## Background
A national mapping agency buys by open tender for its own crews and for road and flood authorities. They scan embankments and roads with an airborne laser, work from rough ground, and sometimes lift heavier sensors. They need an electric hexacopter (six-rotor drone) that two people can bring in a van.

## Goals
- Carry 20 kg, or the agency's scanner and logger.
- Hover for 25 min with the scanner and 12 min with 20 kg, with a fifth of the charge left.
- Run on 44.4 V packs, which the crews' chargers serve. The drives take at most 6.5 kW in a hover with 20 kg.
- Full thrust of at least 1.8 times the weight with 20 kg, and a controlled landing after one motor fails.
- Ready to fly with the scanner: 25.5 kg.
- Arms, packs and scanner change without tools. An arm of the wrong hand must not fit.
- The crew can stop the motors without the autopilot.

## Constraints
- At most 2.6 m across the turning blades.
- With arms off, it stands in a van bay 1,000 × 1,000 × 1,050 mm high.
- Blades stay 600 mm and the scanner 300 mm above ground, also during touchdown.
- Level touchdown at 1.5 m/s with 20 kg, without damage.
- Each arm holds 180 N upward at its motor; the payload mount holds 200 N.
- Light rain and dust.
- Scanner: 340 × 115 × 126 mm, 2.4 kg, two M5 threads 56 mm apart on top, 12 V, 25 W. Logger: 160 × 84 × 82 mm, 0.75 kg, 12 V, 15 W.
- 100 a year, at a price of about €25,000 without scanner and logger.
- The maker is a light metal and plastics shop. It cannot cure carbon laminates, and a moulding tool pays only if it makes several hundred parts a year.

**Design reasoning**

## Weight and thrust

1. **Work from 47 kg.** I estimate 30.4 kg ready to fly with the scanner. With 20 kg in place of 3.3 kg of scanner, logger and their fixings, that is 47.1 kg, or 462 N. Six rotors then lift 77 N each. If one fails, its opposite must idle, and four lift 116 N each.

2. **750 mm propellers on a 1,600 mm motor circle.** The span is 2,350 mm. Neighbouring motors are 800 mm apart, so 50 mm remains between tips. I expect 78 N for 2.6 N m at 3,590 rpm. The hover then takes about 24 A an arm, and 6 × 24 × 44.4 = 6.4 kW. Hover power goes roughly with 1/diameter, so 700 mm propellers would take 6.9 kW and miss the limit. Filling the 2.6 m would allow 833 mm propellers, but raises the arm's root moment by 15 %.

3. **Direct drive, sized by the failed motor.** A gearbox would allow a smaller motor, but adds six wearing units. The bought motor set has a 100 × 20 mm stator and is wound for 140 rpm/V.

| Case with 20 kg | Needed | Available |
|---|---|---|
| Hover on six | 2.57 N m | 4 N m rated |
| Hover on four | 2.6 × 116/78 = 3.9 N m | 4 N m rated |
| Full throttle, 5,200 rpm | 5.5 N m | 6.5 N m peak |

Full thrust is 78 × (5,200/3,590)² = 164 N a rotor. It passes from the bell through the shaft's collar into the lower of two 6901 bearings, then through base and plate into the arm. It presses the plate against the shell, so the plate's inserts are not pulled out.

## Arms that clear the ground and come off by hand

4. **Rotors under cranked arms.** Above the arm, a rotor would blow on a beam at least 64 mm wide over 375 mm of its radius, 5 % of its disc or more. Below it, the arm stands in the slower inflow. A level arm with the motor's face on the root's axis would put the lowest blade edge at 636 mm, and 589 mm once the legs spring 47 mm. The crank lifts the motor's face 51 mm, which gives 687 and 640 mm.

5. **Two moulded half-shells an arm.** Carbon tube would be lighter, but the shop cannot make it. A bent metal tube would need separate housings for motor and controller. At 600 arms a year moulds pay, so each arm is two halves in PA6-GF30 with 1.7 mm walls, bonded along a tongue. Thrust tries to flatten the crank's bends, so five full-depth webs stand there and four screws hold the knee together.

6. **A sliding spigot with one latch.** 180 N at 574 mm is 103 N m at the socket's mouth. A 45 mm aluminium spigot enters 75 mm. Its weakest section, at the first cross hole in the tang, sees 101 N m / 1,670 mm³ = 60 MPa, and up to three times that at the hole's edge, 180 MPa, against a yield of 275. A folding hinge would keep the arm attached, but it puts play and loose cables at the most loaded place. The arm's nose cone presses a sprung pin down. The pin then rises into the spigot, and its taper draws the flange home. Power and throttle plug in on the same stroke. Sockets and spigots are turned over for anticlockwise arms, so a key refuses the wrong hand.

## A body that carries bending in thin sheet

7. **Two decks 50 mm apart.** The root moment becomes a pull and a push of about 103/0.051 = 2.0 kN in sheets of 1.2 and 1.5 mm. A single plate, 56 mm wide at each arm, would need more than 6 mm even at yield. Four milled bulkheads tie legs and payload to both decks, and two angles pass the side arms' lift to them.

8. **Springy steel legs.** At 1.5 m/s, 47.1 kg brings 53 J, and its weight adds 462 × 0.047 = 22 J. Four 22 × 0.8 mm tubes of 42CrMo4, tempered to a yield of 1,300 MPa, store about 80 J. The same tube in 6061 would store about an eighth of that before it yields.

## Sensor and supply

9. **A dovetail under a soft frame.** Screwing the scanner on would need a key in the field. A 38 mm dovetail rail stays on it and slides in until its stop pin meets the clamp. There a sprung catch drops in and a thumb screw clamps. The frame's lower plate hangs by four stems that pass through rubber dampers and press on them from above, so torn rubber cannot drop the payload.

10. **Four packs in parallel.** Each is 44.4 V, 11 Ah and 2.5 kg. If one drops out, three still carry the hover at about 49 A each. With two packs in series, one fault would take out a pair.

11. **Two ways to stop.** A switch under the body and a stop on the transmitter each open the drives' supply on the distribution board, without a command from the autopilot.

## Making

- **Arm shells:** injection moulded, with 0.6 to 3° of draft on webs, bosses and most openings.
- **Canopy and hull:** vacuum formed in ASA. At 100 a year, injection moulds of this size would not pay. The hull's sides lean by 5° so that it leaves the tool.
- **Decks, plates, bridges:** laser-cut aluminium, flat. The two payload plates are 7075, the rest 6061.
- **Sockets, spigots, bulkheads, motor base and bell:** turned or milled in 6061.
- **Top panel, battery tray, plug carriers, motor fans:** nylon powder prints in PA12, which need no tool.
- **Legs:** bent soft, then hardened and tempered. **Feet:** moulded EPDM.
- **Bought:** balanced carbon propellers, motor sets, bearings, packs, autopilot, radios, antennas and blind-mate plugs.

## Wiring

- A 10 AWG pair and a throttle pair run through each arm to its controller. The controller's finned plate lies in the air that the propeller draws.
- Three 10 AWG phase leads go on to the motor through a plug in the pod.
- Each pack has an 8 AWG lead, and each arm a 60 A fuse.
- Two 5 V converters feed the autopilot. One of 12 V, 3.5 A feeds scanner and logger, which take 40 W, or 3.3 A.

## Assembly and service

1. Clinch nuts and standoffs into the avionics deck; add sockets, latches, bulkheads and leg sockets.
2. Solder the pack leads to the distribution board on the bench; fit boards, radios and autopilot.
3. Screw down the battery floor with its tray, posts and side beams; close the hull.
4. Fit legs, payload frame and scanner bracket, and slide in the scanner.
5. Build and balance the motors, build the arms and latch them on.
6. Test without propellers, then fit them.
7. Strap in the packs and close the canopy with four thumb screws.

With the scanner off and the logger's supply cable unplugged, four screws drop the payload frame with the belly cover and open the way to the autopilot.

## Check against the brief

| Target | Verdict |
|---|---|
| 20 kg payload | To be tested; thrust figures are estimates |
| 25 and 12 min | To be tested; 44 Ah × 0.8 gives 28 min at 75 A and 14 min at 147 A |
| 44.4 V; 6.5 kW | Voltage met; 6.4 kW to be tested, a thin margin |
| Thrust 1.8 × weight | To be tested; 6 × 164/462 = 2.1 on charged packs, less as they empty |
| One motor failed | To be tested; 97 % of rated torque. A propeller that takes 3.1 N m for 76 N would need 4.7, and so a larger motor or proof that this one lasts until it is down. With the opposite rotor idle, the other four cannot steer yaw apart from roll and pitch: the autopilot must let the heading go, and a landing in that state has still to be worked out |
| 25.5 kg | Missed; about 30.4 kg, the price of metal and nylon for carbon. Before release, the agency must accept the extra 4.9 kg or the craft must be brought down to 25.5 kg |
| No tools; wrong arm refused | Met; latches, straps, plugs and thumb screws work by hand, and the key is on opposite sides for the two hands |
| Stop without autopilot | Missed; the transmitter's stop needs no command from the autopilot, but its receiver draws its 5 V through it, and the switch under the body is out of safe reach while the rotors turn. Before release, the receiver must take its 5 V straight from the converters, whose only outlets go to the autopilot: a second outlet on each board, diodes that let either converter feed the receiver alone, and the leads across the deck have still to be worked out. Then the stop must be seen to cut the supply to the arms with the propellers off and the autopilot unplugged, when the motors stand still anyway |
| 2.6 m span | Met, 2.35 m |
| Van bay | Met, 880 × 880 × 913 mm |
| Blades 600 mm, scanner 300 mm | Met; 687 and 372 mm at rest, about 640 and 310 mm with legs and dampers fully pressed |
| 1.5 m/s touchdown | To be tested; 75 of 80 J, and only if all four feet land together |
| 180 N an arm | Spigot met; shells to be proof-loaded |
| 200 N payload mount | To be tested; the dampers bottom in the hardest landing, and the shock that stems and dovetail then take must be calculated first |
| Rain and dust | To be tested; the hull is open round legs and arm roots, and the windings have only varnish. Coating for the boards and a better seal for the windings must be settled before the spray and dust test |
| Scanner and logger | Met; rail screws 56 mm apart, and 3.5 A at 12 V for the 3.3 A they take |
| €25,000 | Not costed, so parts and working hours are still to be priced; served by formed covers, laser-cut decks, shared arm moulds and bought motor sets |

The rotor runs less than 2 mm from the edge of the pod's opening at the closest. Gussets stiffen the motor's bosses there, and this gap needs checking in fast flight, but first on the bench under the tilting load expected there.

The model doesn't yet have the changes named above: it still shows the craft of about 30.4 kg, with the receiver drawing its 5 V through the autopilot.

design.py (build123d, millimetres) builds the pieces and their assembly, and ends with product, the parts list, where each made piece names the folder of its shop programs. Its other words: bodies: what moves as one, the first standing still; joins: how the copies of a body hold; joints: a tree, each at 0 in the pose drawn; after: joints that move first; holds_by: the pair that keeps a setting, or hand, or load; stops: copies that meet at the end of a range; springs: their two ends; order: each copy with the way it comes from, and how far; show: about six seconds of the product at work; comes_out: pulls right out; carries: the load of its use; yearly: how many are made in a year; spec: the ratings, loads, sizes and flows of such a product; drives: what moves each axis; tools: tool points with their payload; balances: it walks, flies, swims or balances; harnesses: wires and cables with their ends, holds and runs, cut to length. Part 1 of 4:

FILE: design.py
"""Heavy-lift survey hexacopter: six cranked quick-release arms, underslung rotors, four legs and a laser scanner. +x is the nose."""

import functools
import math

from build123d import *


# ---------------------------------------------------------------- Layout
MOTOR_CIRCLE = 1600
ARM_ANGLES = [30 + 60 * k for k in range(6)]
LEG_ANGLES = [45 + 90 * k for k in range(4)]
BLADE_ANGLES = [41, 64, 17, 85, 18, 153]
HUB_R, HUB_Z = 226, 706  # mouth and axis of the arm sockets
PITCH = {2.5: 0.45, 3: 0.5, 4: 0.7, 5: 0.8, 6: 1}  # ISO coarse threads
CLEAR = {2.5: 2.7, 3: 3.4, 4: 4.5, 5: 5.5, 6: 6.6}
CLINCH_HOLE = 4.2  # for M3 self-clinching nuts and standoffs
BOND = 0.2  # epoxy bond line
DRAFT = 1

# ---------------------------------------------------------------- Arm shells: x outward from the socket's mouth, z from its axis
ARM_WALL = 1.7
ARM_START, ARM_TIP = 4, 692
MOTOR_X, MOTOR_Z = MOTOR_CIRCLE / 2 - HUB_R, 51
# Each line is a list of corners: x, value, and the length over which the corner is rounded to each side.
ARM_CROWN = [(0, 26, 0), (72, 26, 12), (152, 113, 16), (424, 86, 40), (ARM_TIP, 64, 0)]
ARM_SEAM = [(0, 0, 0), (82, 0, 14), (158, 86, 16), (ARM_TIP, 48, 0)]
ARM_KEEL = [(0, -26, 0), (92, -26, 16), (166, 48, 16), (404, 48, 24), (500, 14, 20), (ARM_TIP, 14, 0)]
ARM_HALF_WIDTH = [(0, 27, 0), (72, 27, 12), (130, 32, 24), (416, 32, 24), (490, 59, 36), (556, 62, 18), (ARM_TIP, 62, 0)]
ARM_FULLNESS = {1: [(0, 0.58, 0), (72, 0.58, 12), (140, 0.78, 24), (ARM_TIP, 0.72, 0)], -1: [(0, 0.58, 0), (80, 0.58, 16), (170, 0.92, 24), (ARM_TIP, 0.92, 0)]}
ARM_LEAN = [(0, 0.03, 0), (80, 0.03, 16), (170, 0.12, 24), (ARM_TIP, 0.12, 0)]
POD_NOSE = {1: 50, -1: 70}  # length over which crown and keel close to the tip
ARM_RIBS = [190, 400, 470]
RIB_T, RIB_DEPTH = 1.3, 9
ARM_WEBS, WEB_T, WEB_DRAFT, WEB_HOLE_R = [77, 91, 105, 149, 167], 1, 0.6, 11  # full-depth webs that keep both bends of the crank from flattening
KNEE_SCREWS, KNEE_SEAT = [(x, y) for x in ARM_WEBS[-2:] for y in (17, -17)], 7  # thrust pulls the halves apart at the knee
ROOT_SCREWS, ROOT_SEAT, ROOT_BOSS_D, TANG_HOLE = [(14, 0), (50, 0)], 25, 7, 7.7  # bosses through the spigot's tang clock it and lock it
TONGUE_X, TONGUE_H, TONGUE_T = (178, 640), 3, 0.9  # the lower shell laps inside the upper one
GUSSET_L, GUSSET_LIFT = 36, 3.5  # the gussets over the motor end this far above the seam, clear of the tongue
POD_DOWEL_X, INSERT_D, INSERT_L = 670, 5, 8
POD_INLETS, INLET_W, INLET_PITCH, INLET_Z = [(495, 32, 9), (648, 22, 7)], 4.6, 9, 10  # x, length and number of the slots for the motor's air
POD_OPENING_D, KEY_HOLE_D = 111, 7.6
SINK_X, SINK_Z = 300, 47  # seat of the speed controller

# ---------------------------------------------------------------- Canopy, top panel and hull
# Rows: z, nose x, tail x, half width, x of the widest place, fullness in front and behind.
CANOPY_Z, CANOPY_WALL = 700, 1.4
CANOPY_ROWS = [(0, 240, -262, 240, 0, 0.56, 0.53), (17, 238, -260, 238, 0, 0.56, 0.53), (34, 236, -258, 231, 0, 0.56, 0.53), (60, 233, -256, 208, 0, 0.58, 0.52), (86, 229, -254, 179, 5, 0.62, 0.52),
               (115, 221, -251, 159, 15, 0.66, 0.53), (139, 207, -245, 146, 38, 0.70, 0.56), (158, 184, -229, 127, 68, 0.77, 0.59), (171, 156, -200, 103, 98, 0.85, 0.63)]
CANOPY_H = CANOPY_ROWS[-1][0]
ARCH_R = 36
HATCH_CORNERS = [(98, 70), (-20, 66), (-98, 40), (-168, 24)]
PANEL_ROWS = [(0, 145, -184, 94, 110, 0.90, 0.63), (5, 107, -146, 69, 74, 0.82, 0.61), (8, 69, -108, 44, 38, 0.74, 0.59), (9.5, 31, -70, 19, 2, 0.66, 0.57)]
PANEL_EDGE, PANEL_WALL, PANEL_RIM, GASKET_T, GASKET_SQUEEZE = 3, 1.6, 10, 3, 1
CANOPY_POSTS = [(112, 50), (112, -50), (-112, 50), (-112, -50)]
PANEL_SEAT, PANEL_WASHER_T, PANEL_INSERT_L, PANEL_SCREW_L, PANEL_THREAD_L = 8.5, 1, 4, 20, 7
COLLAR_SEAL_Z, COLLAR_CORD, COLLAR_GROOVE = 6, 3, (2.55, 3.9)  # depth from the antenna and width
HULL_Z, HULL_WALL = 622, 1.3
HULL_FLOOR_R, HULL_BOWL_R, HULL_R, HULL_H = 108, 168, 232, 88
HULL_SCREWS = [(194, a) for a in (12, 74, 106, 180, 254, 294)]  # radius and angle
BELLY_OPENING, BELLY_LAP, BELLY_COVER_T = (168, 120, 14), 5, 0.8  # length, width and corner of the way to the autopilot

# ---------------------------------------------------------------- Propeller: bought in carbon, balanced on its 10 H7 bore
PROP_D, PROP_PITCH = 750, 234
PROP_HUB_D, PROP_HUB_T, PROP_BORE, PROP_PCD, PROP_WASHER_T = 36, 5.5, 10, 22, 2.5  # four M3 on 22
# Rows: radius, chord, thickness, share of the full blade angle.
BLADE_ROWS = [(12, 24, 5, 0), (30, 30, 5, 0.1), (55, 47, 4.6, 0.45), (85, 65, 4.4, 0.8), (120, 72, 4.2, 1), (168, 67, 3.8, 1), (220, 57, 3.2, 1), (272, 45, 2.7, 1), (320, 33, 2.2, 1), (356, 22, 1.8, 1), (PROP_D / 2, 11, 1.4, 1)]
BLADE_EDGE, BLADE_CAMBER = 0.9, 0.035

# ---------------------------------------------------------------- Motor: z from its mounting face, all
MOTOR_PCD = 40  # four M4 on 40
PLATE_T, PLATE_PCD = 3, 80
STATOR_D, STATOR_BORE, STATOR_H, STATOR_TOP, SLOTS = 100, 77, 20, -16, 36
BASE_BOTTOM = STATOR_TOP - STATOR_H
BASE_BOSS_D, BASE_WEB_T, BASE_SEAT_L, BASE_POCKET_R = 50, 1.5, 12, (14, 37.2)
BASE_LUG_W, BASE_LUG_FILLET, BASE_THREAD_L = 8, 6.5, 8.5
YOKE_T, TOOTH_W, SHOE_W, SHOE_T = 2, 3, 6.6, 1
COIL_R, COIL_L, COIL_W, COIL_END, LEAD_OUT, LEAD_PITCH = 44.7, 7.5, 6.5, 2, 5, 5.6
AIR_GAP, MAGNET_T, MAGNET_GAP, POLES = 0.5, 2, 1.6, 42
FLUX_BORE, FLUX_D, FLUX_TOP, FLUX_H = 105.1, 108.5, STATOR_TOP + 0.5, STATOR_H + 5
BEARING_BORE, BEARING_D, BEARING_W = 12, 24, 6  # 6901
JOURNAL_PLAY, RETAINER_PLAY = 0.01, 0.03  # a ground slip fit, which lets the wave washer preload the bearings; a seat for retaining compound
BEARING_Z = [-11, BASE_BOTTOM]
BELL_TOP, BELL_FLOOR, BELL_WEB_T, BELL_HUB_D, BELL_BORE, PROP_SEAT = BASE_BOTTOM - 1, FLUX_TOP - FLUX_H, 3, 30, 102, -54
SPOKES, SPOKE_W, SPOKE_R = 6, 6, (19, 50.5)
SHAFT_TOP, SHAFT_END, COLLAR_D, END_WASHER_T = -4.5, -62, 15.5, 1.5
PRESS, PILOT_PLAY, PROP_THREAD_L, END_THREAD_L = 0.03, 0.02, 9.5, 10
FAN_R, FAN_H, FAN_T, FAN_TAB = (20, 52), 4.5, 1, (28, 8, 2)  # the tabs' radius, length and height

# ---------------------------------------------------------------- Speed controller, all
SINK_L, SINK_W, SINK_T, FIN_H, FIN_T, FIN_PITCH, FINS, FIN_L = 156, 42, 1.5, 3.5, 1.2, 6.8, 7, 116
SINK_SCREWS, SINK_GASKET_T, SINK_SQUEEZE, SINK_LAND_D = (146, 24), 2, 0.65, 5
ESC_L, ESC_W, ESC_LIFT, ESC_SCREWS, ESC_BOSS_D = 130, 32, 3.5, (123, 25), 5.4
ESC_WINDOW, ESC_PAD_X = (134, 35), 56.5
# Rows of wire pads: place along the row, hole and pad diameter.
ARM_PADS = [(-5.5, 3.3, 5.4), (1.5, 3.3, 5.4), (6, 0.8, 1.6), (8.4, 0.8, 1.6)]  # plus, minus, throttle, its return
PHASE_PADS, PACK_PADS = [(y, 3.3, 5.4) for y in (7, 0, -7)], [(y, 4.2, 9) for y in (5.5, -5.5)]
FET_X, FET_PAD, FET_H, THERMAL_PAD_T, PAD_SQUEEZE = 41, (18, 28), 1.6, 1, 0.25
BOARD_T = 1.6

# ---------------------------------------------------------------- Arm joint, all
SPIGOT_D, SPIGOT_PLAY, SPIGOT_L, SPIGOT_BORE = 45, 0.07, 75, 42  # 45 H8/f7 once anodised
LAND_BORE, LAND_X = 38, (-13, -1)  # the wall is thick under the O-ring and the latch
NOSE_L, NOSE_R, NOSE_BORE = 7, 18.9, 36  # a cone in front of the spigot, which presses the latch pin down
TANG_D, TANG_END, SPIGOT_FLANGE_D = 45, 60, 52
SOCKET_L, SOCKET_W, SOCKET_WAIST_D, SOCKET_FLANGE, KEY_FLANGE = 84, 50, 47.6, 14, 17
SOCKET_SCREW_X, SOCKET_SCREW_Y, SOCKET_THREAD_L = (-9.5, 5 - SOCKET_L), 20, 8
SOCKET_SCREWS = [(x, s * SOCKET_SCREW_Y) for x in SOCKET_SCREW_X for s in (1, -1)]
ORING_BORE, ORING_CORD, ORING_X, GROOVE_D, GROOVE_W, MOUTH = 42, 1.5, -4, 42.35, 2, (2, 15)  # 12 % squeeze, greased; length and angle of the lead-in
KEY_X, KEY_D, KEY_PRESS, KEY_SLOT_W, KEY_TIP_R = -70.5, 3, 0.02, 3.1, 20  # the key clocks the arm before the contacts meet
MATING_X, PLUG_W, PLUG_H, PLUG_L, RECEPTACLE_L = -70, 26, 12, 14, 24
CONTACTS = {"1": (-7.5, 5), "2": (0.5, 5), "3": (6.5, 1.5), "4": (10, 1.5)}  # y and diameter: plus, minus, throttle, its return
POWER_PIN_L, SHROUD_L, SHROUD_T, FACE_GAP = 7, 9.5, 1.7, 0.6  # the housings never butt before the flange seats
EAR_PITCH, EAR_W, EAR_T, EAR_PILOT = 24, 8, 2, 2.3
CARRIER_T, CARRIER_SCREWS, CARRIER_THREAD_L, PLUG_WEB_T = 4, (28, 43), 7, 2
LATCH_X, LATCH_HOLE, LATCH_PIN_D, LATCH_NOSE, LATCH_TRAVEL = SOCKET_SCREW_X[0], 5, 4.9, 6.8, 4
# The pin's self-locking taper meets one side of the spigot's hole with travel to spare, and wedges the flange against the mouth.
CATCH_X, CATCH_HOLE, TAPER_L, TAPER_ANGLE, PIN_TIP, LATCH_SPARE = LATCH_X + 0.1, 4.8, 2.4, 10, 0.7, 0.7
LATCH_L, LATCH_W, LATCH_H, LATCH_EAR_T, LATCH_BARREL_D, LATCH_BORE, LATCH_DEPTH = 50, 13, 19, 2.5, 12, 9, 16
LATCH_COLLAR_T, LATCH_STEM_D, LATCH_STEM_END, PIN_RELIEF, KNOB_D, KNOB_H = 2, 4.3, -27.5, (2.3, 1), 16, 7
SPRING_D, SPRING_WIRE, SPRING_L = 8.2, 0.9, LATCH_DEPTH - LATCH_COLLAR_T - LATCH_SPARE

# ---------------------------------------------------------------- Decks and what stands on them, all
DECK_T, FLOOR_T, DECK_END_W, FLOOR_OPENING = 1.2, 1.5, 56, (168, 218)
DECK_TOP = HUB_Z - SOCKET_W / 2
DECK_Z, FLOOR_Z = DECK_TOP - DECK_T, HUB_Z + SOCKET_W / 2
FLOOR_TOP = FLOOR_Z + FLOOR_T
BRIDGE_T = 4
BRIDGE_TOP = FLOOR_TOP + BRIDGE_T
BEAM_L, BEAM_W, BEAM_T, BEAM_Y, BEAM_SCREW_R = 292, 20, 1.5, 155, 198
STANDOFF_L = 10
BOARD_Z = DECK_Z + STANDOFF_L
PDB_R, PDB_T, PDB_SCREWS, PDB_PAD_R, PDB_PACK_Y = 82, 2, (56, 84), 70, 11
PACK_VOLTS, HOVER_AMPS = 44.4, 24  # twelve cells; what an arm takes in a hover with the full payload
ARM_AMPS, PHASE_AMPS = 45, 46  # the same hover on four rotors, after a motor has failed
MAIN_NETS = [*[f"THROTTLE_{k}" for k in range(1, 7)], "AMPS_1", "AMPS_2", "VOLTS", "GND"]  # between distribution board and autopilot
BAYS = [0, 66, 114, 180, 246, 294]  # the free sectors between sockets and bulkheads
GROMMET_R, GROMMET_HOLE, GROMMET_BORE = 98, 14, 10
CONVERTER_BAYS, CONVERTER_R, CONVERTER_L, CONVERTER_W = [246, 294, 114], 146, 54, 32
CONVERTER_SCREWS = [(-23, -12), (23, 12)]
CONVERTER_PAD, CONVERTER_PAD_T = (30, 24, 2), 10  # length, width and corner; free thickness
RIM_R, FITTING_H, ANTENNA_STUD, M12_THREAD_L = 191, 10, 7, 14
RIM_FITTINGS = [(BAYS[0], 6), (BAYS[1], 6), (BAYS[2], 12), (BAYS[4], 8)]  # angle and thread of both antennas, the payload socket and the safety switch
RADIO_SIZE, RECEIVER_SIZE, RADIO_R, RADIO_PORT_Z, TAPE_T = (44, 28, 11), (36, 22, 11), 148, 6.5, 1
STOP_PORT = ((-8, -RECEIVER_SIZE[1] / 2, RADIO_PORT_Z), (0, -1, 0))  # the control receiver's switched output
AUTOPILOT_SIZE, TRAY_SIZE, TRAY_POSTS, TRAY_POST_L, TRAY_DAMPER_H = (76, 44, 22), (96, 72), (84, 60), 30, 8
TRAY_Z, TRAY_DAMPER_STUD = DECK_Z - TRAY_POST_L - TRAY_DAMPER_H - DECK_T, 6
AUTOPILOT_Z = TRAY_Z + DECK_T + TAPE_T
# JST GH sockets of the autopilot: mouth, way out, pins.
AUTOPILOT_PORTS = {"telemetry": ((38, 0, 14), (1, 0, 0), 4), "gnss": ((-38, 0, 14), (-1, 0, 0), 6), "control": ((27, 22, 14), (0, 1, 0), 3), "main": ((10, 22, 14), (0, 1, 0), len(MAIN_NETS)),
                   "payload": ((-22, 22, 14), (0, 1, 0), 4), "power 1": ((-14, -22, 14), (0, -1, 0), 4), "power 2": ((22, -22, 14), (0, -1, 0), 4)}
PACK_SIZE, PACK_GAP = (200, 64, 91), 2
PACK_PORT = (PACK_SIZE[0] / 2, -6, 64)
PACKS_W = 4 * PACK_SIZE[1] + 3 * PACK_GAP
PACK_Y = [(PACK_SIZE[1] + PACK_GAP) * k for k in (1.5, 0.5, -1.5, -0.5)]  # the left pair faces forward, the right pair aft
BATTERY_TRAY_T, BATTERY_TRAY_H, BATTERY_TRAY_SCREWS = 1.5, 14, (218, 36)
STRAP_X, STRAP_W, STRAP_T = 44, 25, 1.2
LEAD_HOLES, LEAD_HOLE_D, LEAD_BORE = [(166, 44), (172, 4)], 34, 29  # the pack's plug passes
GNSS_X, GNSS_D, GNSS_H, GNSS_Z, GNSS_MAST_D, GNSS_MAST_BORE, GNSS_THREAD_L = -140, 44, 42, 871, 13, 6, 11
GNSS_THREAD, GNSS_RELIEF = 10, (8.6, 1.5)

# ---------------------------------------------------------------- Legs
LEG_D, LEG_WALL = 22, 0.8
LEG_BEND_R = 55
LEG_TOP = (128, 644)  # radius and height
LEG_RUNS = [(252, 18), (324, 74), (238, 53)]  # length and fall of thigh, shin and splay; the ankle is upright
FOOT_D, FOOT_H, FOOT_SOLE = 31, 40, 6
LEG_BOLT_HOLE, LEG_SLIT = 4.2, (38, 3)
LEG_SEAT, LEG_BORE, LEG_SOCKET_W, LEG_BOLT_AT, LEG_SCREW_X = 60, LEG_D + 0.2, 27, 44, (7, 56)
BULKHEAD_X, BULKHEAD_T, BULKHEAD_WEB, BULKHEAD_SCREW_X = (65, 204), 10, 2, (152, 161, 170)
BULKHEAD_NOSE, BULKHEAD_SHOULDER, BULKHEAD_CHORD, BULKHEAD_CORNER_R, BULKHEAD_HEEL = 4.5, 44, 4, 3.2, (14, 34)

# ---------------------------------------------------------------- Payload
PAYLOAD_SQUARE, PAYLOAD_T = 100, 4  # four M5 on 100
UPPER_PLATE_Z, LOWER_PLATE_Z = HULL_Z - BELLY_COVER_T - PAYLOAD_T, 517
HANGERS = [(x, y) for x in (70, -190) for y in (48, -48)]
LOWER_PLATE_NOSE = 150
DAMPER_D, DAMPER_H, DAMPER_BORE, DAMPER_NECK, DAMPER_LIP, DAMPER_WASHER_T = 20, 15, 8, 12, (16, 3), 1.5
POST_D, PAYLOAD_POST_D, POST_THREAD_L, HANGER_THREAD_L = 8, 10, 11, 12
LOGGER_SIZE, LOGGER_X, LOGGER_STRAP_X = (160, 84, 82), -90, (-130, -78)
SCANNER_PORT_Y = 18
LOGGER_PORTS = {"craft": ((-14, 42, 36), (0, 1, 0), 12), "scanner": ((-80, SCANNER_PORT_Y, 24), (-1, 0, 0), 12), "data": ((-80, -SCANNER_PORT_Y, 24), (-1, 0, 0), 12),
                "antenna": ((-66, 42, 62), (0, 1, 0), 6)}
M12_SEAT, M12_PLUG_L = 8, 42
SCANNER_Z, SCANNER_W, SCANNER_H, SCANNER_X = 435, 110, 126, (-172, -112, 26)  # tail, step and front of the housing
SCANNER_FAN, SCANNER_RIB, SCANNER_FLANGE, SCANNER_SCREWS = (-76, -22), (6, 2), 10, (112, 94)
WINDOW_D, WINDOW_L, HEAD_D, HEAD_L, CAP_D, CAP_L = 108, 84, 114, 38, 98, 12
DOVETAIL_W, DOVETAIL_ANGLE, DOVETAIL_PLAY, DOVETAIL_X = 38, 60, 0.1, -26
RAIL_L, RAIL_LAND, RAIL_H, RAIL_SCREW_PITCH, CLAMP_L, CLAMP_W, CLAMP_SCREWS = 76, 1, 12, 56, 50, 50, (36, 18)
RAIL_Z = SCANNER_Z + SCANNER_H / 2
CLAMP_BOTTOM, CLAMP_TOP, RAIL_SINK, LOCK_Z, LOCK_TIP_Y, COUNTERSINK_M3 = 4, LOWER_PLATE_Z - RAIL_Z, 5.5, 8, 14.5, 6.72
RAIL_LEAD, RAIL_POCKET_D, STOP_PIN, STOP_PIN_Y, LOCK_SCREW_L, CATCH_STEM = (12, 6, 2), 5.5, (4, 12, 7), 11, 45, 20  # the stop pin's diameter, length and seat
MAST_D, MAST_WALL, MAST_X, MAST_TOP, MAST_BEND_R = 8, 1, -360, 828, 35
MAST_BLOCK_SIZE, MAST_BLOCK_X, MAST_SCREW_PITCH, SET_SCREW_PITCH = (22, 30, 15), -190, 20, 11
DOG_D, DOG_L, DOG_HOLE = 2.5, 1.2, 2.7  # ISO 4028 M4
MAST_Z, MAST_START = UPPER_PLATE_Z - 6, MAST_BLOCK_X + MAST_BLOCK_SIZE[0] / 2
HELIX_D, HELIX_H, HELIX_SEAT = 26, 72, 14
WHIP_L, STUB_L = 240, 80

UP = (Align.CENTER, Align.CENTER, Align.MIN)
DOWN = (Align.CENTER, Align.CENTER, Align.MAX)


# ================================================================ Shared sketches and features
def polar(radius, angle):
    return radius * math.cos(math.radians(angle)), radius * math.sin(math.radians(angle))


def turned(point, angle):
    """A point of the plan, turned about the middle of the craft."""
    return tuple(Vector(*point).rotate(Axis.Z, angle))[:2]


def grid(pitches):
    return [(sx * pitches[0] / 2, sy * pitches[1] / 2) for sx in (1, -1) for sy in (1, -1)]


def bolt_circle(diameter):
    return [polar(diameter / 2, 45 + 90 * k) for k in range(4)]


def outline(corners, radius=0):
    """A polygon, its corners rounded."""
    twice_area = sum(a[0] * b[1] - a[1] * b[0] for a, b in zip(corners, [*corners[1:], corners[0]]))
    with BuildSketch() as sketch:
        Polygon(*(corners if twice_area > 0 else corners[::-1]), align=None)
        if radius:
            fillet(sketch.vertices(), radius)
    return sketch.sketch


def both_sides(corners):
    return [*corners, *[(x, -y) for x, y in reversed(corners)]]


def half_section(corners):
    """The section of a round piece, from corners (radius, z)."""
    return Plane.XZ * outline(corners)


def ring_section(bore, diameter, z0, z1):
    return half_section([(bore / 2, z0), (diameter / 2, z0), (diameter / 2, z1), (bore / 2, z1)])


def drill_depth(d, thread):
    """How deep the tap drill goes under a blind thread."""
    return thread + 3 * PITCH[d]


@functools.cache
def tapped_hole(d, depth):
    """A blind tapped hole, down from z = 0."""
    core, floor = (d - PITCH[d]) / 2, drill_depth(d, depth)
    with BuildPart() as hole:
        revolve(half_section([(0, 0), (d / 2, 0), (d / 2, -depth), (core, -depth), (core, -floor), (0, -floor - core * math.tan(math.radians(20)))]), Axis.Z)
    return hole.part


def drafted_pin(d, z0, z1, draft=DRAFT):
    """A boss or core pin of diameter d at z0, which widens toward z1."""
    with BuildPart() as pin:
        revolve(half_section([(0, z0), (d / 2, z0), (d / 2 + abs(z1 - z0) * math.tan(math.radians(draft)), z1), (0, z1)]), Axis.Z)
    return pin.part


def drafted_tube(bore, d, z0, z1, straight=0.0):
    """A cored boss; its bore is straight for a length, where something is pressed in."""
    slope, seat = abs(z1 - z0) * math.tan(math.radians(DRAFT)), z0 + math.copysign(straight, z1 - z0)
    with BuildPart() as tube:
        revolve(half_section([*[(bore / 2, seat)] * bool(straight), (bore / 2, z0), (d / 2, z0), (d / 2 + slope, z1), (bore / 2 - 0.6 * slope, z1)]), Axis.Z)
    return tube.part


def quarter(start, corner, end, fullness):
    """A quarter of an oval; a fullness of 0.55 is elliptic, 1 nearly square."""
    return Edge.make_bezier(start, start + (corner - start) * fullness, end + (corner - end) * fullness, end)


# ================================================================ Arm shells: side 1 is the upper, side -1 the lower
def along(line, x):
    """The value at x of a line of rounded corners."""
    slopes = [(b[1] - a[1]) / (b[0] - a[0]) for a, b in zip(line, line[1:])]
    value = line[0][1] + slopes[0] * (x - line[0][0])
    for (at, _, reach), before, after in zip(line[1:], slopes, slopes[1:]):
        past = x - at
        value += (after - before) * (max(past, 0) if abs(past) >= reach else (past + reach) ** 2 / (4 * reach))
    return value


def stretch(line, x):
    """How much thicker a wall is in an upright section where the line slopes."""
    return math.hypot(1, along(line, x + 0.5) - along(line, x - 0.5))


def arm_section(station, side, wall):
    """Half of the arm's section, a wall inside the skin; it runs a little past the seam."""
    closing = lambda length, power: (1 - max(1 - (ARM_TIP - station) / length, 0) ** power) ** 0.5
    x = station - wall * max(1 - (ARM_TIP - station) / POD_NOSE[side], 0)
    ridge = ARM_CROWN if side > 0 else ARM_KEEL
    seam = along(ARM_SEAM, x)
    half = (along(ARM_HALF_WIDTH, x) - wall * stretch(ARM_HALF_WIDTH, x)) * closing(ARM_TIP - MOTOR_X, 2.4)
    height = (abs(along(ridge, x) - seam) - wall * stretch(ridge, x)) * closing(POD_NOSE[side], 2 if side > 0 else 1.6)
    rim, top = seam - side * (1 + wall / 2) * stretch(ARM_SEAM, x), seam + side * height
    shoulder, fullness = half - along(ARM_LEAN, x) * height, along(ARM_FULLNESS[side], x)
    left, crown, right = Vector(x, half, rim), Vector(x, 0, top), Vector(x, -half, rim)
    return Face(Wire([quarter(left, Vector(x, shoulder, top), crown, fullness), quarter(crown, Vector(x, -shoulder, top), right, fullness), Edge.make_line(right, left)]))


def arm_sections(side, wall=0):
    crank = [*range(TANG_END + 1, 190, 8), 200, 214, 232]
    reach = [*range(252, 640, 20)]
    nose = [ARM_TIP - left for left in (43, 30, 20, 12, 6, 2.5, 0.6)]
    return [arm_section(x, side, wall) for x in ([] if wall else [ARM_START, 18, 31, 43, 53]) + crank + reach + nose]


@functools.cache
def beyond_seam(side):
    """All that lies on one side of the seam between the two shells."""
    first, last = -100, ARM_TIP + 100
    stations = [first, *[x + reach * share for x, _, reach in ARM_SEAM[1:-1] for share in (-1, -0.45, 0.05, 0.55, 1)], last]
    with BuildPart() as space:
        extrude(Plane.XZ * outline([*[(x, along(ARM_SEAM, x)) for x in stations], (last, 250 * side), (first, 250 * side)]), 200, both=True)
    return space.part


@functools.cache
def arm_skin(side):
    with BuildPart() as skin:
        loft(arm_sections(side))
        if side < 0:
            with BuildSketch(Plane.XY.offset(SINK_Z)):  # flat seat for the heat sink
                with Locations((SINK_X, 0)):
                    RectangleRounded(SINK_L + 2, SINK_W + 1, 5)
            extrude(amount=6, taper=-3)
            with Locations((SINK_X, 0, SINK_Z)), Locations(*grid(SINK_SCREWS)):  # lands that limit the gasket's squeeze
                add(drafted_pin(SINK_LAND_D, SINK_SQUEEZE - SINK_GASKET_T, 1))
    return skin.part


def rib_edge(x, side):
    return along(ARM_CROWN if side > 0 else ARM_KEEL, x) - side * RIB_DEPTH


def rib_section(x, side):
    edge, root = rib_edge(x, side), RIB_T / 2 + RIB_DEPTH * math.tan(math.radians(DRAFT))
    return Plane.XZ * outline([(x - RIB_T / 2, edge), (x + RIB_T / 2, edge), (x + root, edge + side * RIB_DEPTH), (x - root, edge + side * RIB_DEPTH)])


def on_seam(x, y=0):
    return x, y, along(ARM_SEAM, x)


def arm_web(x, side):
    """Half of a web, notched for the wires; the two halves are bonded edge to edge."""
    half = lambda depth: WEB_T / 2 + depth * math.tan(math.radians(WEB_DRAFT))
    with BuildPart() as web:
        extrude(Pos(on_seam(x)) * (Plane.XZ * outline([(s * half(depth), side * depth) for s, depth in ((-1, -6), (1, -6), (1, 60), (-1, 60))])), 70, both=True)
        with BuildSketch(Plane.YZ.offset(x)):
            with Locations(on_seam(x)[1:]):
                RegularPolygon(WEB_HOLE_R, 6)
        extrude(amount=3, both=True, mode=Mode.SUBTRACT)
    return web.part


KNEE_PLACES = [on_seam(*place) for place in KNEE_SCREWS]


def upper_wall(x, above):
    """Half the width inside the upper shell, at a height above the seam."""
    return max(v.Y for v in arm_section(x, 1, ARM_WALL).split(Plane.XY.offset(along(ARM_SEAM, x) + above)).vertices())


def along_seam(corners):
    """A strip along each side of the seam; corners gives its section from the tongue's outer face, at its foot and at its tip."""
    sections = [[(x, y, along(ARM_SEAM, x) + z) for y, z in corners(upper_wall(x, 0) - BOND, upper_wall(x, TONGUE_H) - BOND)] for x in range(TONGUE_X[0], TONGUE_X[1] + 1, 14)]
    with BuildPart() as strips:
        loft([Face(Wire.make_polygon(section)) for section in sections])
        mirror(about=Plane.XZ)
    return strips.part


@functools.cache
def seam_tongue():
    return along_seam(lambda foot, tip: [(foot, -0.5), (tip, TONGUE_H), (tip - 3, TONGUE_H), (tip - 3, -0.5)]) & seam_ledge()


def seam_ledge():
    """The rim of the lower shell, thickened to carry the tongue."""
    return along_seam(lambda foot, tip: [(foot + 5, -28), (foot + 5, 4), (tip - TONGUE_T, 4), (tip - TONGUE_T - 0.35, -28)])


@functools.cache
def motor_bosses():
    """They end level, below the sloping seam, and the motor plate bears on all eight"""
    with BuildPart() as bosses, Locations((MOTOR_X, 0, MOTOR_Z + PLATE_T)):
        with Locations(*bolt_circle(PLATE_PCD)):  # bosses with M4 inserts
            add(drafted_tube(INSERT_D, 9.5, 0, 26, INSERT_L))
        with Locations(*bolt_circle(MOTOR_PCD)):  # wells over the motor screws
            add(drafted_pin(KEY_HOLE_D + 2.8, 0, 26))
    return bosses.part


def motor_gusset(x, y):
    """Ties an insert boss to the pod's side, so that the rotor's hub moment does not tilt the motor in its opening"""
    with BuildPart() as gusset:
        with BuildSketch(Plane.XY.offset(along(ARM_SEAM, x) + GUSSET_LIFT)):
            with Locations((x, y + math.copysign(INSERT_D / 2 + 1 + GUSSET_L / 2, y))):
                Rectangle(WEB_T, GUSSET_L)
        extrude(amount=30, taper=-WEB_DRAFT)
    return gusset.part


@functools.cache
def arm_room(side):
    """The hollow of a shell, round its ribs and bosses"""
    with BuildPart() as room:
        loft(arm_sections(side, ARM_WALL))
        with BuildSketch(Plane.YZ.offset(ARM_START)):  # seat of the spigot's tang
            Circle(TANG_D / 2 + BOND)
        extrude(amount=TANG_END + 2 - ARM_START)
        for x in ARM_RIBS:
            extrude(rib_section(x, side), 70, both=True, mode=Mode.SUBTRACT)
        for x in ARM_WEBS:
            add(arm_web(x, side), mode=Mode.SUBTRACT)
        with Locations(*KNEE_PLACES):  # bosses above, wells below
            add(drafted_pin(7, -8, 40, WEB_DRAFT) if side > 0 else drafted_pin(9.6, 8, -60), mode=Mode.SUBTRACT)
        with Locations(*ROOT_SCREWS):
            add(drafted_pin(ROOT_BOSS_D, -3 * side, 30 * side, WEB_DRAFT), mode=Mode.SUBTRACT)
        with Locations(on_seam(POD_DOWEL_X)):  # boss of the dowel that locates the halves
            add(drafted_tube(3.26, 6, -4 * side, 40 * side), mode=Mode.SUBTRACT)
        if side > 0:
            for x, y, seam in KNEE_PLACES:  # pilots for the knee screws, cored up to the wall
                with Locations((x, y)):
                    add(drafted_pin(2.6, along(ARM_CROWN, x) - 5.3, seam - 8, WEB_DRAFT))
            with Locations(*ROOT_SCREWS):
                add(drafted_pin(2.5, TANG_D / 2 + 1, -4, WEB_DRAFT))
            add(motor_bosses(), mode=Mode.SUBTRACT)
            for x, y in bolt_circle(PLATE_PCD):
                add(motor_gusset(MOTOR_X + x, y), mode=Mode.SUBTRACT)
        else:
            with Locations((SINK_X, 0, SINK_Z)), Locations(*grid(SINK_SCREWS)):
                add(drafted_pin(6.5, 10, 0), mode=Mode.SUBTRACT)
            add(seam_ledge(), mode=Mode.SUBTRACT)
    return room.part


@functools.cache
def arm_openings(side):
    """The holes that are formed from outside."""
    with BuildPart() as holes:
        if side > 0:
            with Locations((MOTOR_X, 0, MOTOR_Z + PLATE_T)), Locations(*bolt_circle(MOTOR_PCD)):
                add(drafted_pin(KEY_HOLE_D, -1, 30))
        else:
            with Locations((MOTOR_X, 0, MOTOR_Z)):
                add(drafted_pin(POD_OPENING_D, -10, -45, 3))
            with BuildSketch(Plane.XY.offset(SINK_Z + 8)):  # window for the speed controller
                with Locations((SINK_X, 0)):
                    RectangleRounded(*ESC_WINDOW, 3)
            extrude(amount=-10, taper=-DRAFT)
            with Locations((SINK_X, 0, SINK_Z)), Locations(*grid(SINK_SCREWS)):
                Cylinder(1.15, 17)
            with Locations(*KNEE_PLACES):
                add(drafted_pin(7.4, -KNEE_SEAT, -70))
                add(drafted_pin(3.6, 2.2, -KNEE_SEAT - 1))
            with Locations(*ROOT_SCREWS):
                add(drafted_pin(7.4, -ROOT_SEAT, -30))
                add(drafted_pin(3.6, 2, -ROOT_SEAT - 1, WEB_DRAFT))
            with BuildSketch(Plane.XY.offset(INLET_Z)):
                for x, length, count in POD_INLETS:
                    with Locations((x, 0)), GridLocations(0, INLET_PITCH, 1, count):
                        Rectangle(length, INLET_W)
            extrude(amount=20, taper=2 * DRAFT)
    return holes.part


def make_arm_upper_shell():
    with BuildPart() as shell:
        add(arm_skin(1))
        add(beyond_seam(-1), mode=Mode.SUBTRACT)
        add(arm_room(1), mode=Mode.SUBTRACT)
        add(motor_bosses() & beyond_seam(-1))
        add(arm_openings(1), mode=Mode.SUBTRACT)
    return shell.part


def make_arm_lower_shell():
    with BuildPart() as shell:
        add(arm_skin(-1))
        add(beyond_seam(1), mode=Mode.SUBTRACT)
        add(arm_room(-1), mode=Mode.SUBTRACT)
        add(arm_openings(-1), mode=Mode.SUBTRACT)
        add(seam_tongue())
    return shell.part


# ================================================================ Canopy, top panel and hull
def oval(z, nose, tail, half, widest, front, rear):
    at = lambda x, y: Vector(x, y, z)
    return Face(Wire([quarter(at(tail, 0), at(tail, -half), at(widest, -half), rear), quarter(at(widest, -half), at(nose, -half), at(nose, 0), front),
                      quarter(at(nose, 0), at(nose, half), at(widest, half), front), quarter(at(widest, half), at(tail, half), at(tail, 0), rear)]))


def inset(row, by):
    z, nose, tail, half, *rest = row
    return (z, nose - by, tail + by, half - by, *rest)


@functools.cache
def canopy_room():
    """The inside of the canopy, one wall in from its skin."""
    rows = []
    for k, row in enumerate(CANOPY_ROWS):
        below, above = CANOPY_ROWS[max(k - 1, 0)], CANOPY_ROWS[min(k + 1, len(CANOPY_ROWS) - 1)]
        leans = [math.atan2(abs(above[i] - below[i]), above[0] - below[0]) for i in (1, 2, 3)]
        drop = CANOPY_WALL * (1 if row in (below, above) else math.sin(sum(leans) / 3))
        nose, tail, half = [(CANOPY_WALL - drop * math.sin(lean)) / math.cos(lean) for lean in leans]
        rows.append((row[0] - drop, row[1] - nose, row[2] + tail, row[3] - half, *row[4:]))
    with BuildPart() as room:
        loft([oval(*row) for row in rows])
    return room.part


def hatch_opening():
    return outline(both_sides(HATCH_CORNERS), 10)


def arch(angle):
    with BuildSketch(Plane((0, 0, HUB_Z - CANOPY_Z), x_dir=(0, 0, -1), z_dir=(*polar(1, angle), 0))) as sketch:
        Circle(ARCH_R)
    return sketch.sketch


def make_canopy():
    with BuildPart() as canopy:
        loft([oval(*row) for row in CANOPY_ROWS])
        add(canopy_room(), mode=Mode.SUBTRACT)
        for angle in ARM_ANGLES:  # an arch over each arm root
            extrude(arch(angle), HUB_R + 60, mode=Mode.SUBTRACT)
        with BuildSketch(Plane.XY.offset(CANOPY_H)):  # under the top panel
            add(hatch_opening())
            with Locations(*CANOPY_POSTS):
                Circle(CLEAR[4] / 2)
        extrude(amount=3, both=True, mode=Mode.SUBTRACT)
    return canopy.part


def make_top_panel():
    foot = PANEL_ROWS[0]
    with BuildPart() as panel:
        extrude(oval(*foot), PANEL_EDGE, dir=(0, 0, 1))
        loft([oval(row[0] + PANEL_EDGE, *row[1:]) for row in PANEL_ROWS])
        hollow = [(row[0] + PANEL_EDGE - PANEL_WALL, *row[1:]) for row in (inset(foot, PANEL_RIM), *PANEL_ROWS[1:])]
        extrude(oval(*hollow[0]), PANEL_EDGE, dir=(0, 0, -1), mode=Mode.SUBTRACT)
        loft([oval(*row) for row in hollow], ruled=True, mode=Mode.SUBTRACT)
        with Locations(*CANOPY_POSTS):  # raised seats of the thumb screws, with feet that limit the gasket's squeeze
            Cylinder(7, PANEL_SEAT, align=UP)
            Cylinder(5, GASKET_T - GASKET_SQUEEZE, align=DOWN)
            with Locations((0, 0, PANEL_SEAT)):
                Hole(INSERT_D / 2, PANEL_INSERT_L + 1)
            Hole(CLEAR[4] / 2)
        with Locations((GNSS_X, 0)):  # collar round the satellite antenna
            Cylinder(GNSS_D / 2 + 4.2, 10.5, align=UP)
            Hole(GNSS_D / 2 + 0.6)
            with Locations((0, 0, COLLAR_SEAL_Z)):  # groove for its O-ring
                Cylinder(GNSS_D / 2 + COLLAR_GROOVE[0], COLLAR_GROOVE[1], mode=Mode.SUBTRACT)
    return panel.part


def make_panel_gasket():
    outer, inner = [oval(*inset(PANEL_ROWS[0], by)).outer_wire() for by in (1, PANEL_RIM - 1)]
    with BuildPart() as gasket:
        extrude(Face(outer, [inner]), GASKET_T, dir=(0, 0, 1), clean=False)
    return gasket.part


def hull_section(wall, height=HULL_H):
    """Half of the hull's section, a wall inside its skin: floor, bowl, flange and lip."""
    flange = DECK_Z - HULL_WALL - HULL_Z
    shift = wall * math.tan(math.atan2(flange, HULL_BOWL_R - HULL_FLOOR_R) / 2)
    lip = lambda z: (HULL_R - wall - (HULL_H - z) * math.tan(math.radians(5)), z)
    corners = [(0, wall), (HULL_FLOOR_R - shift, wall), (HULL_BOWL_R - shift, flange + wall), lip(flange + wall), lip(height), (0, height)]
    with BuildSketch(Plane.XZ) as sketch:
        Polygon(*corners, align=None)
        for corner, radius in zip(corners[1:4], (24 - wall, 12 + wall, 8 - wall)):
            fillet(sketch.vertices().sort_by_distance(corner)[0], radius)
    return sketch.sketch


def arm_notch():
    """Clears an arm's root and its latch."""
    with BuildSketch() as sketch:
        with Locations((HUB_R + 7, 0)):
            RectangleRounded(50, DECK_END_W + 18, 6.5)
    return sketch.sketch


def leg_opening():
    with BuildSketch() as sketch:
        with Locations((LEG_TOP[0] + 27, 0)):
            RectangleRounded(78, LEG_SOCKET_W + 4, 6.5)
    return sketch.sketch


def hull_holes():
    """Diameter: places. For its screws and the fittings on the deck's rim."""
    holes = {CLEAR[3]: HULL_HOLES}
    for angle, thread in RIM_FITTINGS:
        holes.setdefault(thread + 8, []).append(polar(RIM_R, angle))
    return holes


def make_hull():
    with BuildPart() as hull:
        revolve(hull_section(0), Axis.Z)
        revolve(hull_section(HULL_WALL), Axis.Z, mode=Mode.SUBTRACT)
        with BuildSketch():
            with PolarLocations(0, 6, ARM_ANGLES[0]):
                add(arm_notch())
            with PolarLocations(0, 4, LEG_ANGLES[0]):
                add(leg_opening())  # these also drain the hull and give the barometer outside air
            RectangleRounded(*BELLY_OPENING)
        extrude(amount=HULL_H, mode=Mode.SUBTRACT)
        for diameter, places in hull_holes().items():
            with Locations(*places):
                Hole(diameter / 2)
    return hull.part


# ================================================================ Propellers: hand 1 turns anticlockwise, -1 clockwise
def blade_plane(row, hand):
    """The plane of one blade section; its x points to the leading edge and its y upward."""
    radius, chord, _, share = row
    angle = share * math.atan(PROP_PITCH / (2 * math.pi * radius))
    forward = Vector(0, hand * math.cos(angle), math.sin(angle))
    return Plane(Vector(radius, 0, 0) - forward * 0.1 * share * chord, x_dir=forward, z_dir=(hand, 0, 0))


def blade_section(row, hand):
    """A cambered aerofoil with a narrow land at each edge."""
    _, chord, thickness, share = row
    plane, land = blade_plane(row, hand), BLADE_EDGE / 2 + (1 - share) * 0.8
    camber, swell = BLADE_CAMBER * share * chord, thickness / 2 - land
    skin = lambda side: [plane.from_local_coords((u * chord, side * (land + t * swell) + c * camber)) for u, t, c in ((0.5, 0, 0), (0.44, 1.7, 0.5), (0.05, 1, 1.9), (-0.25, 0.45, 0.8), (-0.5, 0, 0))]
    back, face = skin(1), skin(-1)[::-1]
    return Face(Wire([Edge.make_bezier(*back), Edge.make_line(back[-1], face[0]), Edge.make_bezier(*face), Edge.make_line(face[-1], back[0])]))


def propeller(hand):
    with BuildPart() as prop:
        blade = loft([blade_section(row, hand) for row in BLADE_ROWS], mode=Mode.PRIVATE)
        revolve(half_section([(0, -PROP_HUB_T / 2), (PROP_HUB_D / 2 - 0.2, -PROP_HUB_T / 2), (PROP_HUB_D / 2, 0), (PROP_HUB_D / 2 - 0.2, PROP_HUB_T / 2), (0, PROP_HUB_T / 2)]), Axis.Z)
        with PolarLocations(0, 2):
            add(blade)
        Hole(PROP_BORE / 2)
        with Locations(*bolt_circle(PROP_PCD)):
            Hole(CLEAR[3] / 2)
    return prop.part


def make_propeller_cw():
    return propeller(-1)


def make_propeller_ccw():
    return propeller(1)


# ================================================================ Legs
def leg_corners():
    """The leg's centre line, outward and up from its top end."""
    corners = [(0, 0)]
    for length, fall in LEG_RUNS:
        out, down = polar(length, fall)
        corners.append((corners[-1][0] + out, corners[-1][1] - down))
    return [*corners, (corners[-1][0], FOOT_SOLE - LEG_TOP[1])]


def on_thigh(length, above=0):
    """A place (outward, up) along the leg from its top end."""
    return turned((length, above), -LEG_RUNS[0][1])


THIGH = Plane((0, 0, 0), x_dir=(0, 1, 0), z_dir=(on_thigh(1)[0], 0, on_thigh(1)[1]))
FOOT_R = LEG_TOP[0] + leg_corners()[-1][0]


def make_leg():
    with BuildPart() as leg:
        with BuildLine(Plane.XZ) as path:
            FilletPolyline(*leg_corners(), radius=LEG_BEND_R)
        with BuildSketch(THIGH):
            Circle(LEG_D / 2)
            Circle(LEG_D / 2 - LEG_WALL, mode=Mode.SUBTRACT)
        sweep(path=path.line)
        with BuildSketch(Plane.XZ):  # cross bolt
            with Locations(on_thigh(LEG_BOLT_AT)):
                Circle(LEG_BOLT_HOLE / 2)
        extrude(amount=LEG_D, both=True, mode=Mode.SUBTRACT)
    return leg.part


def foot_section():
    with BuildSketch(Plane.XZ) as sketch:
        Polygon((0, 0), (FOOT_D / 2 - 0.8, 0), (FOOT_D / 2, FOOT_H), (0, FOOT_H), align=None)
        fillet(sketch.vertices().sort_by_distance((FOOT_D / 2, 0))[0], 6)
    return sketch.sketch


def foot_bore():
    return half_section([(0, FOOT_SOLE), (LEG_D / 2, FOOT_SOLE), (LEG_D / 2 + 0.35, FOOT_H), (0, FOOT_H)])


def make_foot():
    with BuildPart() as foot:
        revolve(foot_section(), Axis.Z)
        revolve(foot_bore(), Axis.Z, mode=Mode.SUBTRACT)
    return foot.part


# ================================================================ Rotor drive: an inverted outrunner
def make_motor_plate():
    with BuildPart() as plate:
        with BuildSketch() as sketch:
            Circle(BASE_BOSS_D / 2)
            for angle in (45, -45):
                SlotCenterToCenter(PLATE_PCD, 14, rotation=angle)
            fillet([v for v in sketch.vertices() if abs(Vector(v).length - BASE_BOSS_D / 2) < 0.01 and min(abs(v.X), abs(v.Y)) > 1], 4)
            Circle(BEARING_D / 2, mode=Mode.SUBTRACT)
            with Locations(*bolt_circle(MOTOR_PCD), *bolt_circle(PLATE_PCD)):
                Circle(CLEAR[4] / 2, mode=Mode.SUBTRACT)
        extrude(amount=PLATE_T)
    return plate.part


BASE_WEB_Z, BASE_SEAT_END = STATOR_TOP + BASE_WEB_T, STATOR_TOP - BASE_SEAT_L
BASE_RIM_R, STATOR_SEAT_R = STATOR_BORE / 2 + 1, STATOR_BORE / 2 - 0.03
BASE_BACK = [(BASE_BOSS_D / 2, 0), (BASE_BOSS_D / 2, BASE_WEB_Z), (BASE_RIM_R, BASE_WEB_Z)]
BASE_FRONT = [(BASE_RIM_R, STATOR_TOP), (STATOR_SEAT_R, STATOR_TOP), (STATOR_SEAT_R, BASE_SEAT_END + 0.4), (STATOR_SEAT_R - 0.4, BASE_SEAT_END),
              (BASE_POCKET_R[0], BASE_SEAT_END), (BASE_POCKET_R[0], BASE_BOTTOM + 0.3), (BASE_POCKET_R[0] - 0.3, BASE_BOTTOM)]


def bearing_seat(mouth, floor):
    """A seat for a 6901 with its lead-in, and a shoulder that touches the outer ring only."""
    r = (BEARING_D + RETAINER_PLAY) / 2
    return [(r + 0.5, mouth), (r, mouth + math.copysign(0.5, floor - mouth)), (r, floor), (r - 1.5, floor)]


UPPER_SEAT, LOWER_SEAT = bearing_seat(0, BEARING_Z[0]), bearing_seat(BASE_BOTTOM, BEARING_Z[1] + BEARING_W)


def base_lugs():
    """The bearing tube, with a lug for each motor screw."""
    with BuildSketch() as sketch:
        Circle(BASE_POCKET_R[0])
        for angle in (45, -45):
            SlotCenterToCenter(MOTOR_PCD, BASE_LUG_W, rotation=angle)
        fillet([v for v in sketch.vertices() if abs(Vector(v).length - BASE_POCKET_R[0]) < 0.01 and min(abs(v.X), abs(v.Y)) > 1], BASE_LUG_FILLET)
    return sketch.sketch

def make_motor_base():
    """Its web is closed, so that the fan's air passes between the coils."""
    with BuildPart() as base:
        revolve(half_section([*BASE_BACK, *BASE_FRONT, *LOWER_SEAT, *UPPER_SEAT[::-1]]), Axis.Z)
        revolve(ring_section(2 * BASE_POCKET_R[0], 2 * BASE_POCKET_R[1], BASE_SEAT_END, STATOR_TOP), Axis.Z, mode=Mode.SUBTRACT)
        with BuildSketch():
            Circle(BASE_RIM_R)
            add(base_lugs(), mode=Mode.SUBTRACT)
        extrude(amount=BASE_WEB_Z, mode=Mode.SUBTRACT)
        with Locations(*bolt_circle(MOTOR_PCD)):
            add(tapped_hole(4, BASE_THREAD_L), mode=Mode.SUBTRACT)
    return base.part


BELL_SPIGOT_R, BELL_SHOULDER, BELL_FACE = (FLUX_BORE - 2 * RETAINER_PLAY) / 2, FLUX_TOP - FLUX_H, BELL_FLOOR - BELL_WEB_T
BELL_RIM = [(BELL_SPIGOT_R - 0.4, BELL_TOP), (BELL_SPIGOT_R, BELL_TOP - 0.6), (BELL_SPIGOT_R, BELL_SHOULDER), (FLUX_D / 2, BELL_SHOULDER)]
BELL_FRONT = [(FLUX_D / 2, BELL_FACE + 2), (FLUX_D / 2 - 3, BELL_FACE), (BELL_HUB_D / 2 + 2, BELL_FACE), (BELL_HUB_D / 2, BELL_FACE - 2), (BELL_HUB_D / 2, PROP_SEAT + 0.5), (BELL_HUB_D / 2 - 0.5, PROP_SEAT)]
BELL_INSIDE = [(BELL_BORE / 2, BELL_TOP), (BELL_BORE / 2, BELL_FLOOR), (PROP_BORE / 2 + 0.5, BELL_FLOOR), (PROP_BORE / 2, BELL_FLOOR - 0.5), (PROP_BORE / 2, PROP_SEAT)]


def bell_window():
    with BuildSketch() as sketch:
        apex = SPOKE_W / 2 / math.sin(math.pi / SPOKES)
        reach, spread = polar(FLUX_D, 180 / SPOKES)
        Polygon((apex, 0), (apex + reach, -spread), (apex + reach, spread), align=None)
        Circle(SPOKE_R[1], mode=Mode.INTERSECT)
        Circle(SPOKE_R[0], mode=Mode.SUBTRACT)
        fillet([v for v in sketch.vertices() if abs(v.Y) > 1], 3.5)
    return sketch.sketch


def make_motor_bell():
    with BuildPart() as bell:
        revolve(half_section([*BELL_RIM, *BELL_FRONT, *BELL_INSIDE[::-1]]), Axis.Z)
        with BuildSketch(Plane.XY.offset(BELL_FLOOR)):
            with PolarLocations(0, SPOKES):
                add(bell_window())
        extrude(amount=-BELL_WEB_T, mode=Mode.SUBTRACT)
        with Locations(Plane.YX.offset(-PROP_SEAT)), Locations(*bolt_circle(PROP_PCD)):
            add(tapped_hole(3, PROP_THREAD_L), mode=Mode.SUBTRACT)
    return bell.part


def make_motor_fan():
    """Draws air from the pod's slots down between the coils, and throws it out under the bell. Its tabs straddle the spokes; z from the bell's face."""
    (inner, outer), (tab_r, tab_l, tab_h), bore = FAN_R, FAN_TAB, BELL_HUB_D + 2 * BOND
    with BuildPart() as fan:
        revolve(ring_section(bore, 2 * outer, -FAN_H - FAN_T, -FAN_H), Axis.Z)
        revolve(ring_section(bore, bore + 2 * FAN_T, PROP_SEAT - BELL_FACE + 0.3, -FAN_H), Axis.Z)  # the propeller's hub shuts it in
        with Locations((0, 0, -FAN_H)):
            with PolarLocations((inner + outer - 1) / 2, SPOKES):
                Box(outer - inner - 1, FAN_T, FAN_H, align=UP)
            for radius, length, height in (((inner + outer - 1) / 2, outer - inner - 1, FAN_H), (tab_r, tab_l, FAN_H + tab_h)):
                with PolarLocations(radius, SPOKES, 180 / SPOKES), GridLocations(0, SPOKE_W + 2 * BOND + FAN_T, 1, 2):
                    Box(length, FAN_T, height, align=UP)
    return fan.part


def make_flux_ring():
    with BuildPart() as ring:
        revolve(ring_section(FLUX_BORE, FLUX_D, -FLUX_H, 0), Axis.Z)
        chamfer(ring.edges().filter_by(GeomType.CIRCLE).group_by(SortBy.RADIUS)[0], 0.5)
    return ring.part


JOURNAL_R = (BEARING_BORE - JOURNAL_PLAY) / 2
SHAFT_JOURNAL = [(BEARING_BORE / 2 - 0.3, SHAFT_TOP), (JOURNAL_R, SHAFT_TOP - 0.3), (JOURNAL_R, BASE_BOTTOM), (COLLAR_D / 2, BASE_BOTTOM)]
SHAFT_NOSE = [(COLLAR_D / 2, BELL_FLOOR), ((PROP_BORE + PRESS) / 2, BELL_FLOOR), ((PROP_BORE + PRESS) / 2, PROP_SEAT + 1), ((PROP_BORE - PILOT_PLAY) / 2, PROP_SEAT),
              ((PROP_BORE - PILOT_PLAY) / 2, SHAFT_END + 0.5), (PROP_BORE / 2 - 0.5, SHAFT_END)]


def make_motor_shaft():
    """Its collar takes the thrust from the bell into the lower bearing."""
    with BuildPart() as shaft:
        revolve(half_section([(0, SHAFT_TOP), *SHAFT_JOURNAL, *SHAFT_NOSE, (0, SHAFT_END)]), Axis.Z)
        with Locations((0, 0, SHAFT_TOP)):
            add(tapped_hole(4, END_THREAD_L), mode=Mode.SUBTRACT)
    return shaft.part


def ring(bore, diameter, height):
    with BuildPart() as part:
        Cylinder(diameter / 2, height, align=UP)
        Hole(bore / 2)
    return part.part


def make_end_washer():
    return ring(CLEAR[4], COLLAR_D, END_WASHER_T)


def make_propeller_washer():
    with BuildPart() as washer:
        Cylinder(PROP_HUB_D / 2 - 2, PROP_WASHER_T, align=UP)
        Hole(PROP_BORE / 2 + 0.2)
        with Locations(*bolt_circle(PROP_PCD)):
            Hole(CLEAR[3] / 2)
    return washer.part


def make_motor_stator():
    with BuildPart() as stator:
        with BuildSketch():
            Circle(STATOR_BORE / 2 + YOKE_T)
            with PolarLocations(COIL_R, SLOTS):  # teeth
                Rectangle(COIL_L + YOKE_T, TOOTH_W)
            with PolarLocations(STATOR_D / 2, SLOTS):  # their shoes
                Rectangle(2 * SHOE_T, SHOE_W)
            Circle(STATOR_D / 2, mode=Mode.INTERSECT)
            Circle(STATOR_BORE / 2, mode=Mode.SUBTRACT)
        extrude(amount=-STATOR_H)
        with Locations((0, 0, -STATOR_H / 2)), PolarLocations(COIL_R, SLOTS):  # coils
            Box(COIL_L, COIL_W, STATOR_H + 2 * COIL_END)
        with Locations((-COIL_R, 0, LEAD_OUT)):  # sleeve over the ends of the three phases
            Box(7, 3 * LEAD_PITCH + 1, LEAD_OUT - COIL_END / 2, align=DOWN)
    return stator.part


def make_motor_magnets():
    inside = STATOR_D / 2 + AIR_GAP
    with BuildPart() as magnets:
        with BuildSketch():
            Circle(inside + MAGNET_T)
            Circle(inside, mode=Mode.SUBTRACT)
            with PolarLocations(inside, POLES):
                Rectangle(3, MAGNET_GAP, mode=Mode.SUBTRACT)
        extrude(amount=-STATOR_H)
    return magnets.part


def make_bearing_inner_ring():
    with BuildPart() as race:
        add(ring(BEARING_BORE, 15.8, BEARING_W))
        chamfer(race.edges().filter_by(GeomType.CIRCLE).group_by(SortBy.RADIUS)[0], 0.3)
    return race.part


def make_bearing_outer_ring():
    with BuildPart() as race:
        add(ring(16.4, BEARING_D, BEARING_W))
        chamfer(race.edges().filter_by(GeomType.CIRCLE).group_by(SortBy.RADIUS)[-1], 0.3)
    return race.part


def make_preload_washer():
    return ring(BEARING_BORE + 0.2, COLLAR_D, 0.5)


# ================================================================ Speed controller and its heat sink
def wire_holes(pads):
    with BuildSketch() as sketch:
        for y, hole, _ in pads:
            with Locations((0, y)):
                Circle(hole / 2)
    return sketch.sketch


def make_speed_controller():
    with BuildPart() as board:
        with BuildSketch():
            RectangleRounded(ESC_L, ESC_W, 2)
            with Locations(*grid(ESC_SCREWS)):
                Circle(CLEAR[2.5] / 2, mode=Mode.SUBTRACT)
            for x, pads in ((-ESC_PAD_X, ARM_PADS), (ESC_PAD_X, PHASE_PADS)):
                with Locations((x, 0)):
                    add(wire_holes(pads), mode=Mode.SUBTRACT)
        extrude(amount=BOARD_T)
    return board.part


PEDESTAL_H = ESC_LIFT - FET_H - THERMAL_PAD_T + PAD_SQUEEZE


def sink_outline():
    with BuildSketch() as sketch:
        RectangleRounded(SINK_L, SINK_W, 4)
    return sketch.sketch


def sink_pedestal():
    with BuildSketch() as sketch:
        with Locations((FET_X, 0)):
            RectangleRounded(*FET_PAD, 2)
    return sketch.sketch


def make_heat_sink():
    with BuildPart() as sink:
        extrude(sink_outline(), -SINK_T)
        extrude(sink_pedestal(), PEDESTAL_H)
        with Locations((0, 0, -SINK_T)), GridLocations(0, FIN_PITCH, 1, FINS):
            Box(FIN_L, FIN_T, FIN_H, align=DOWN)
        with Locations(*grid(ESC_SCREWS)):
            Cylinder(ESC_BOSS_D / 2, ESC_LIFT, align=UP)
            Hole(1.25)
        with Locations(*grid(SINK_SCREWS)):
            Hole(CLEAR[3] / 2)
    return sink.part


def make_sink_gasket():
    with BuildPart() as gasket:
        with BuildSketch():
            add(sink_outline())
            RectangleRounded(*ESC_WINDOW, 3, mode=Mode.SUBTRACT)
            with Locations(*grid(SINK_SCREWS)):
                Circle(SINK_LAND_D / 2 + 0.3, mode=Mode.SUBTRACT)
        extrude(amount=SINK_GASKET_T)
    return gasket.part


def make_thermal_pad():
    with BuildPart() as pad:
        extrude(sink_pedestal(), THERMAL_PAD_T)
    return pad.part


# ================================================================ Quick-release arm joint, in profiles of (radius, x)
SPIGOT_R = (SPIGOT_D - SPIGOT_PLAY) / 2
SPIGOT_NOSE = [(SPIGOT_R - 0.4, -SPIGOT_L), (SPIGOT_R, 1 - SPIGOT_L), (SPIGOT_R, 0), (SPIGOT_FLANGE_D / 2, 0)]
SPIGOT_TANG = [(SPIGOT_FLANGE_D / 2, ARM_START), (TANG_D / 2, ARM_START), (TANG_D / 2, TANG_END - 0.5), (TANG_D / 2 - 0.5, TANG_END)]
NOSE_INSIDE = [(SPIGOT_BORE / 2 + 0.3, -SPIGOT_L), (SPIGOT_BORE / 2, 0.6 - SPIGOT_L), (SPIGOT_BORE / 2, LAND_X[0] - 3), (LAND_BORE / 2, LAND_X[0])]
TANG_INSIDE = [(SPIGOT_BORE / 2 + 0.3, TANG_END), (SPIGOT_BORE / 2, TANG_END - 0.6), (SPIGOT_BORE / 2, LAND_X[1] + 3), (LAND_BORE / 2, LAND_X[1])]
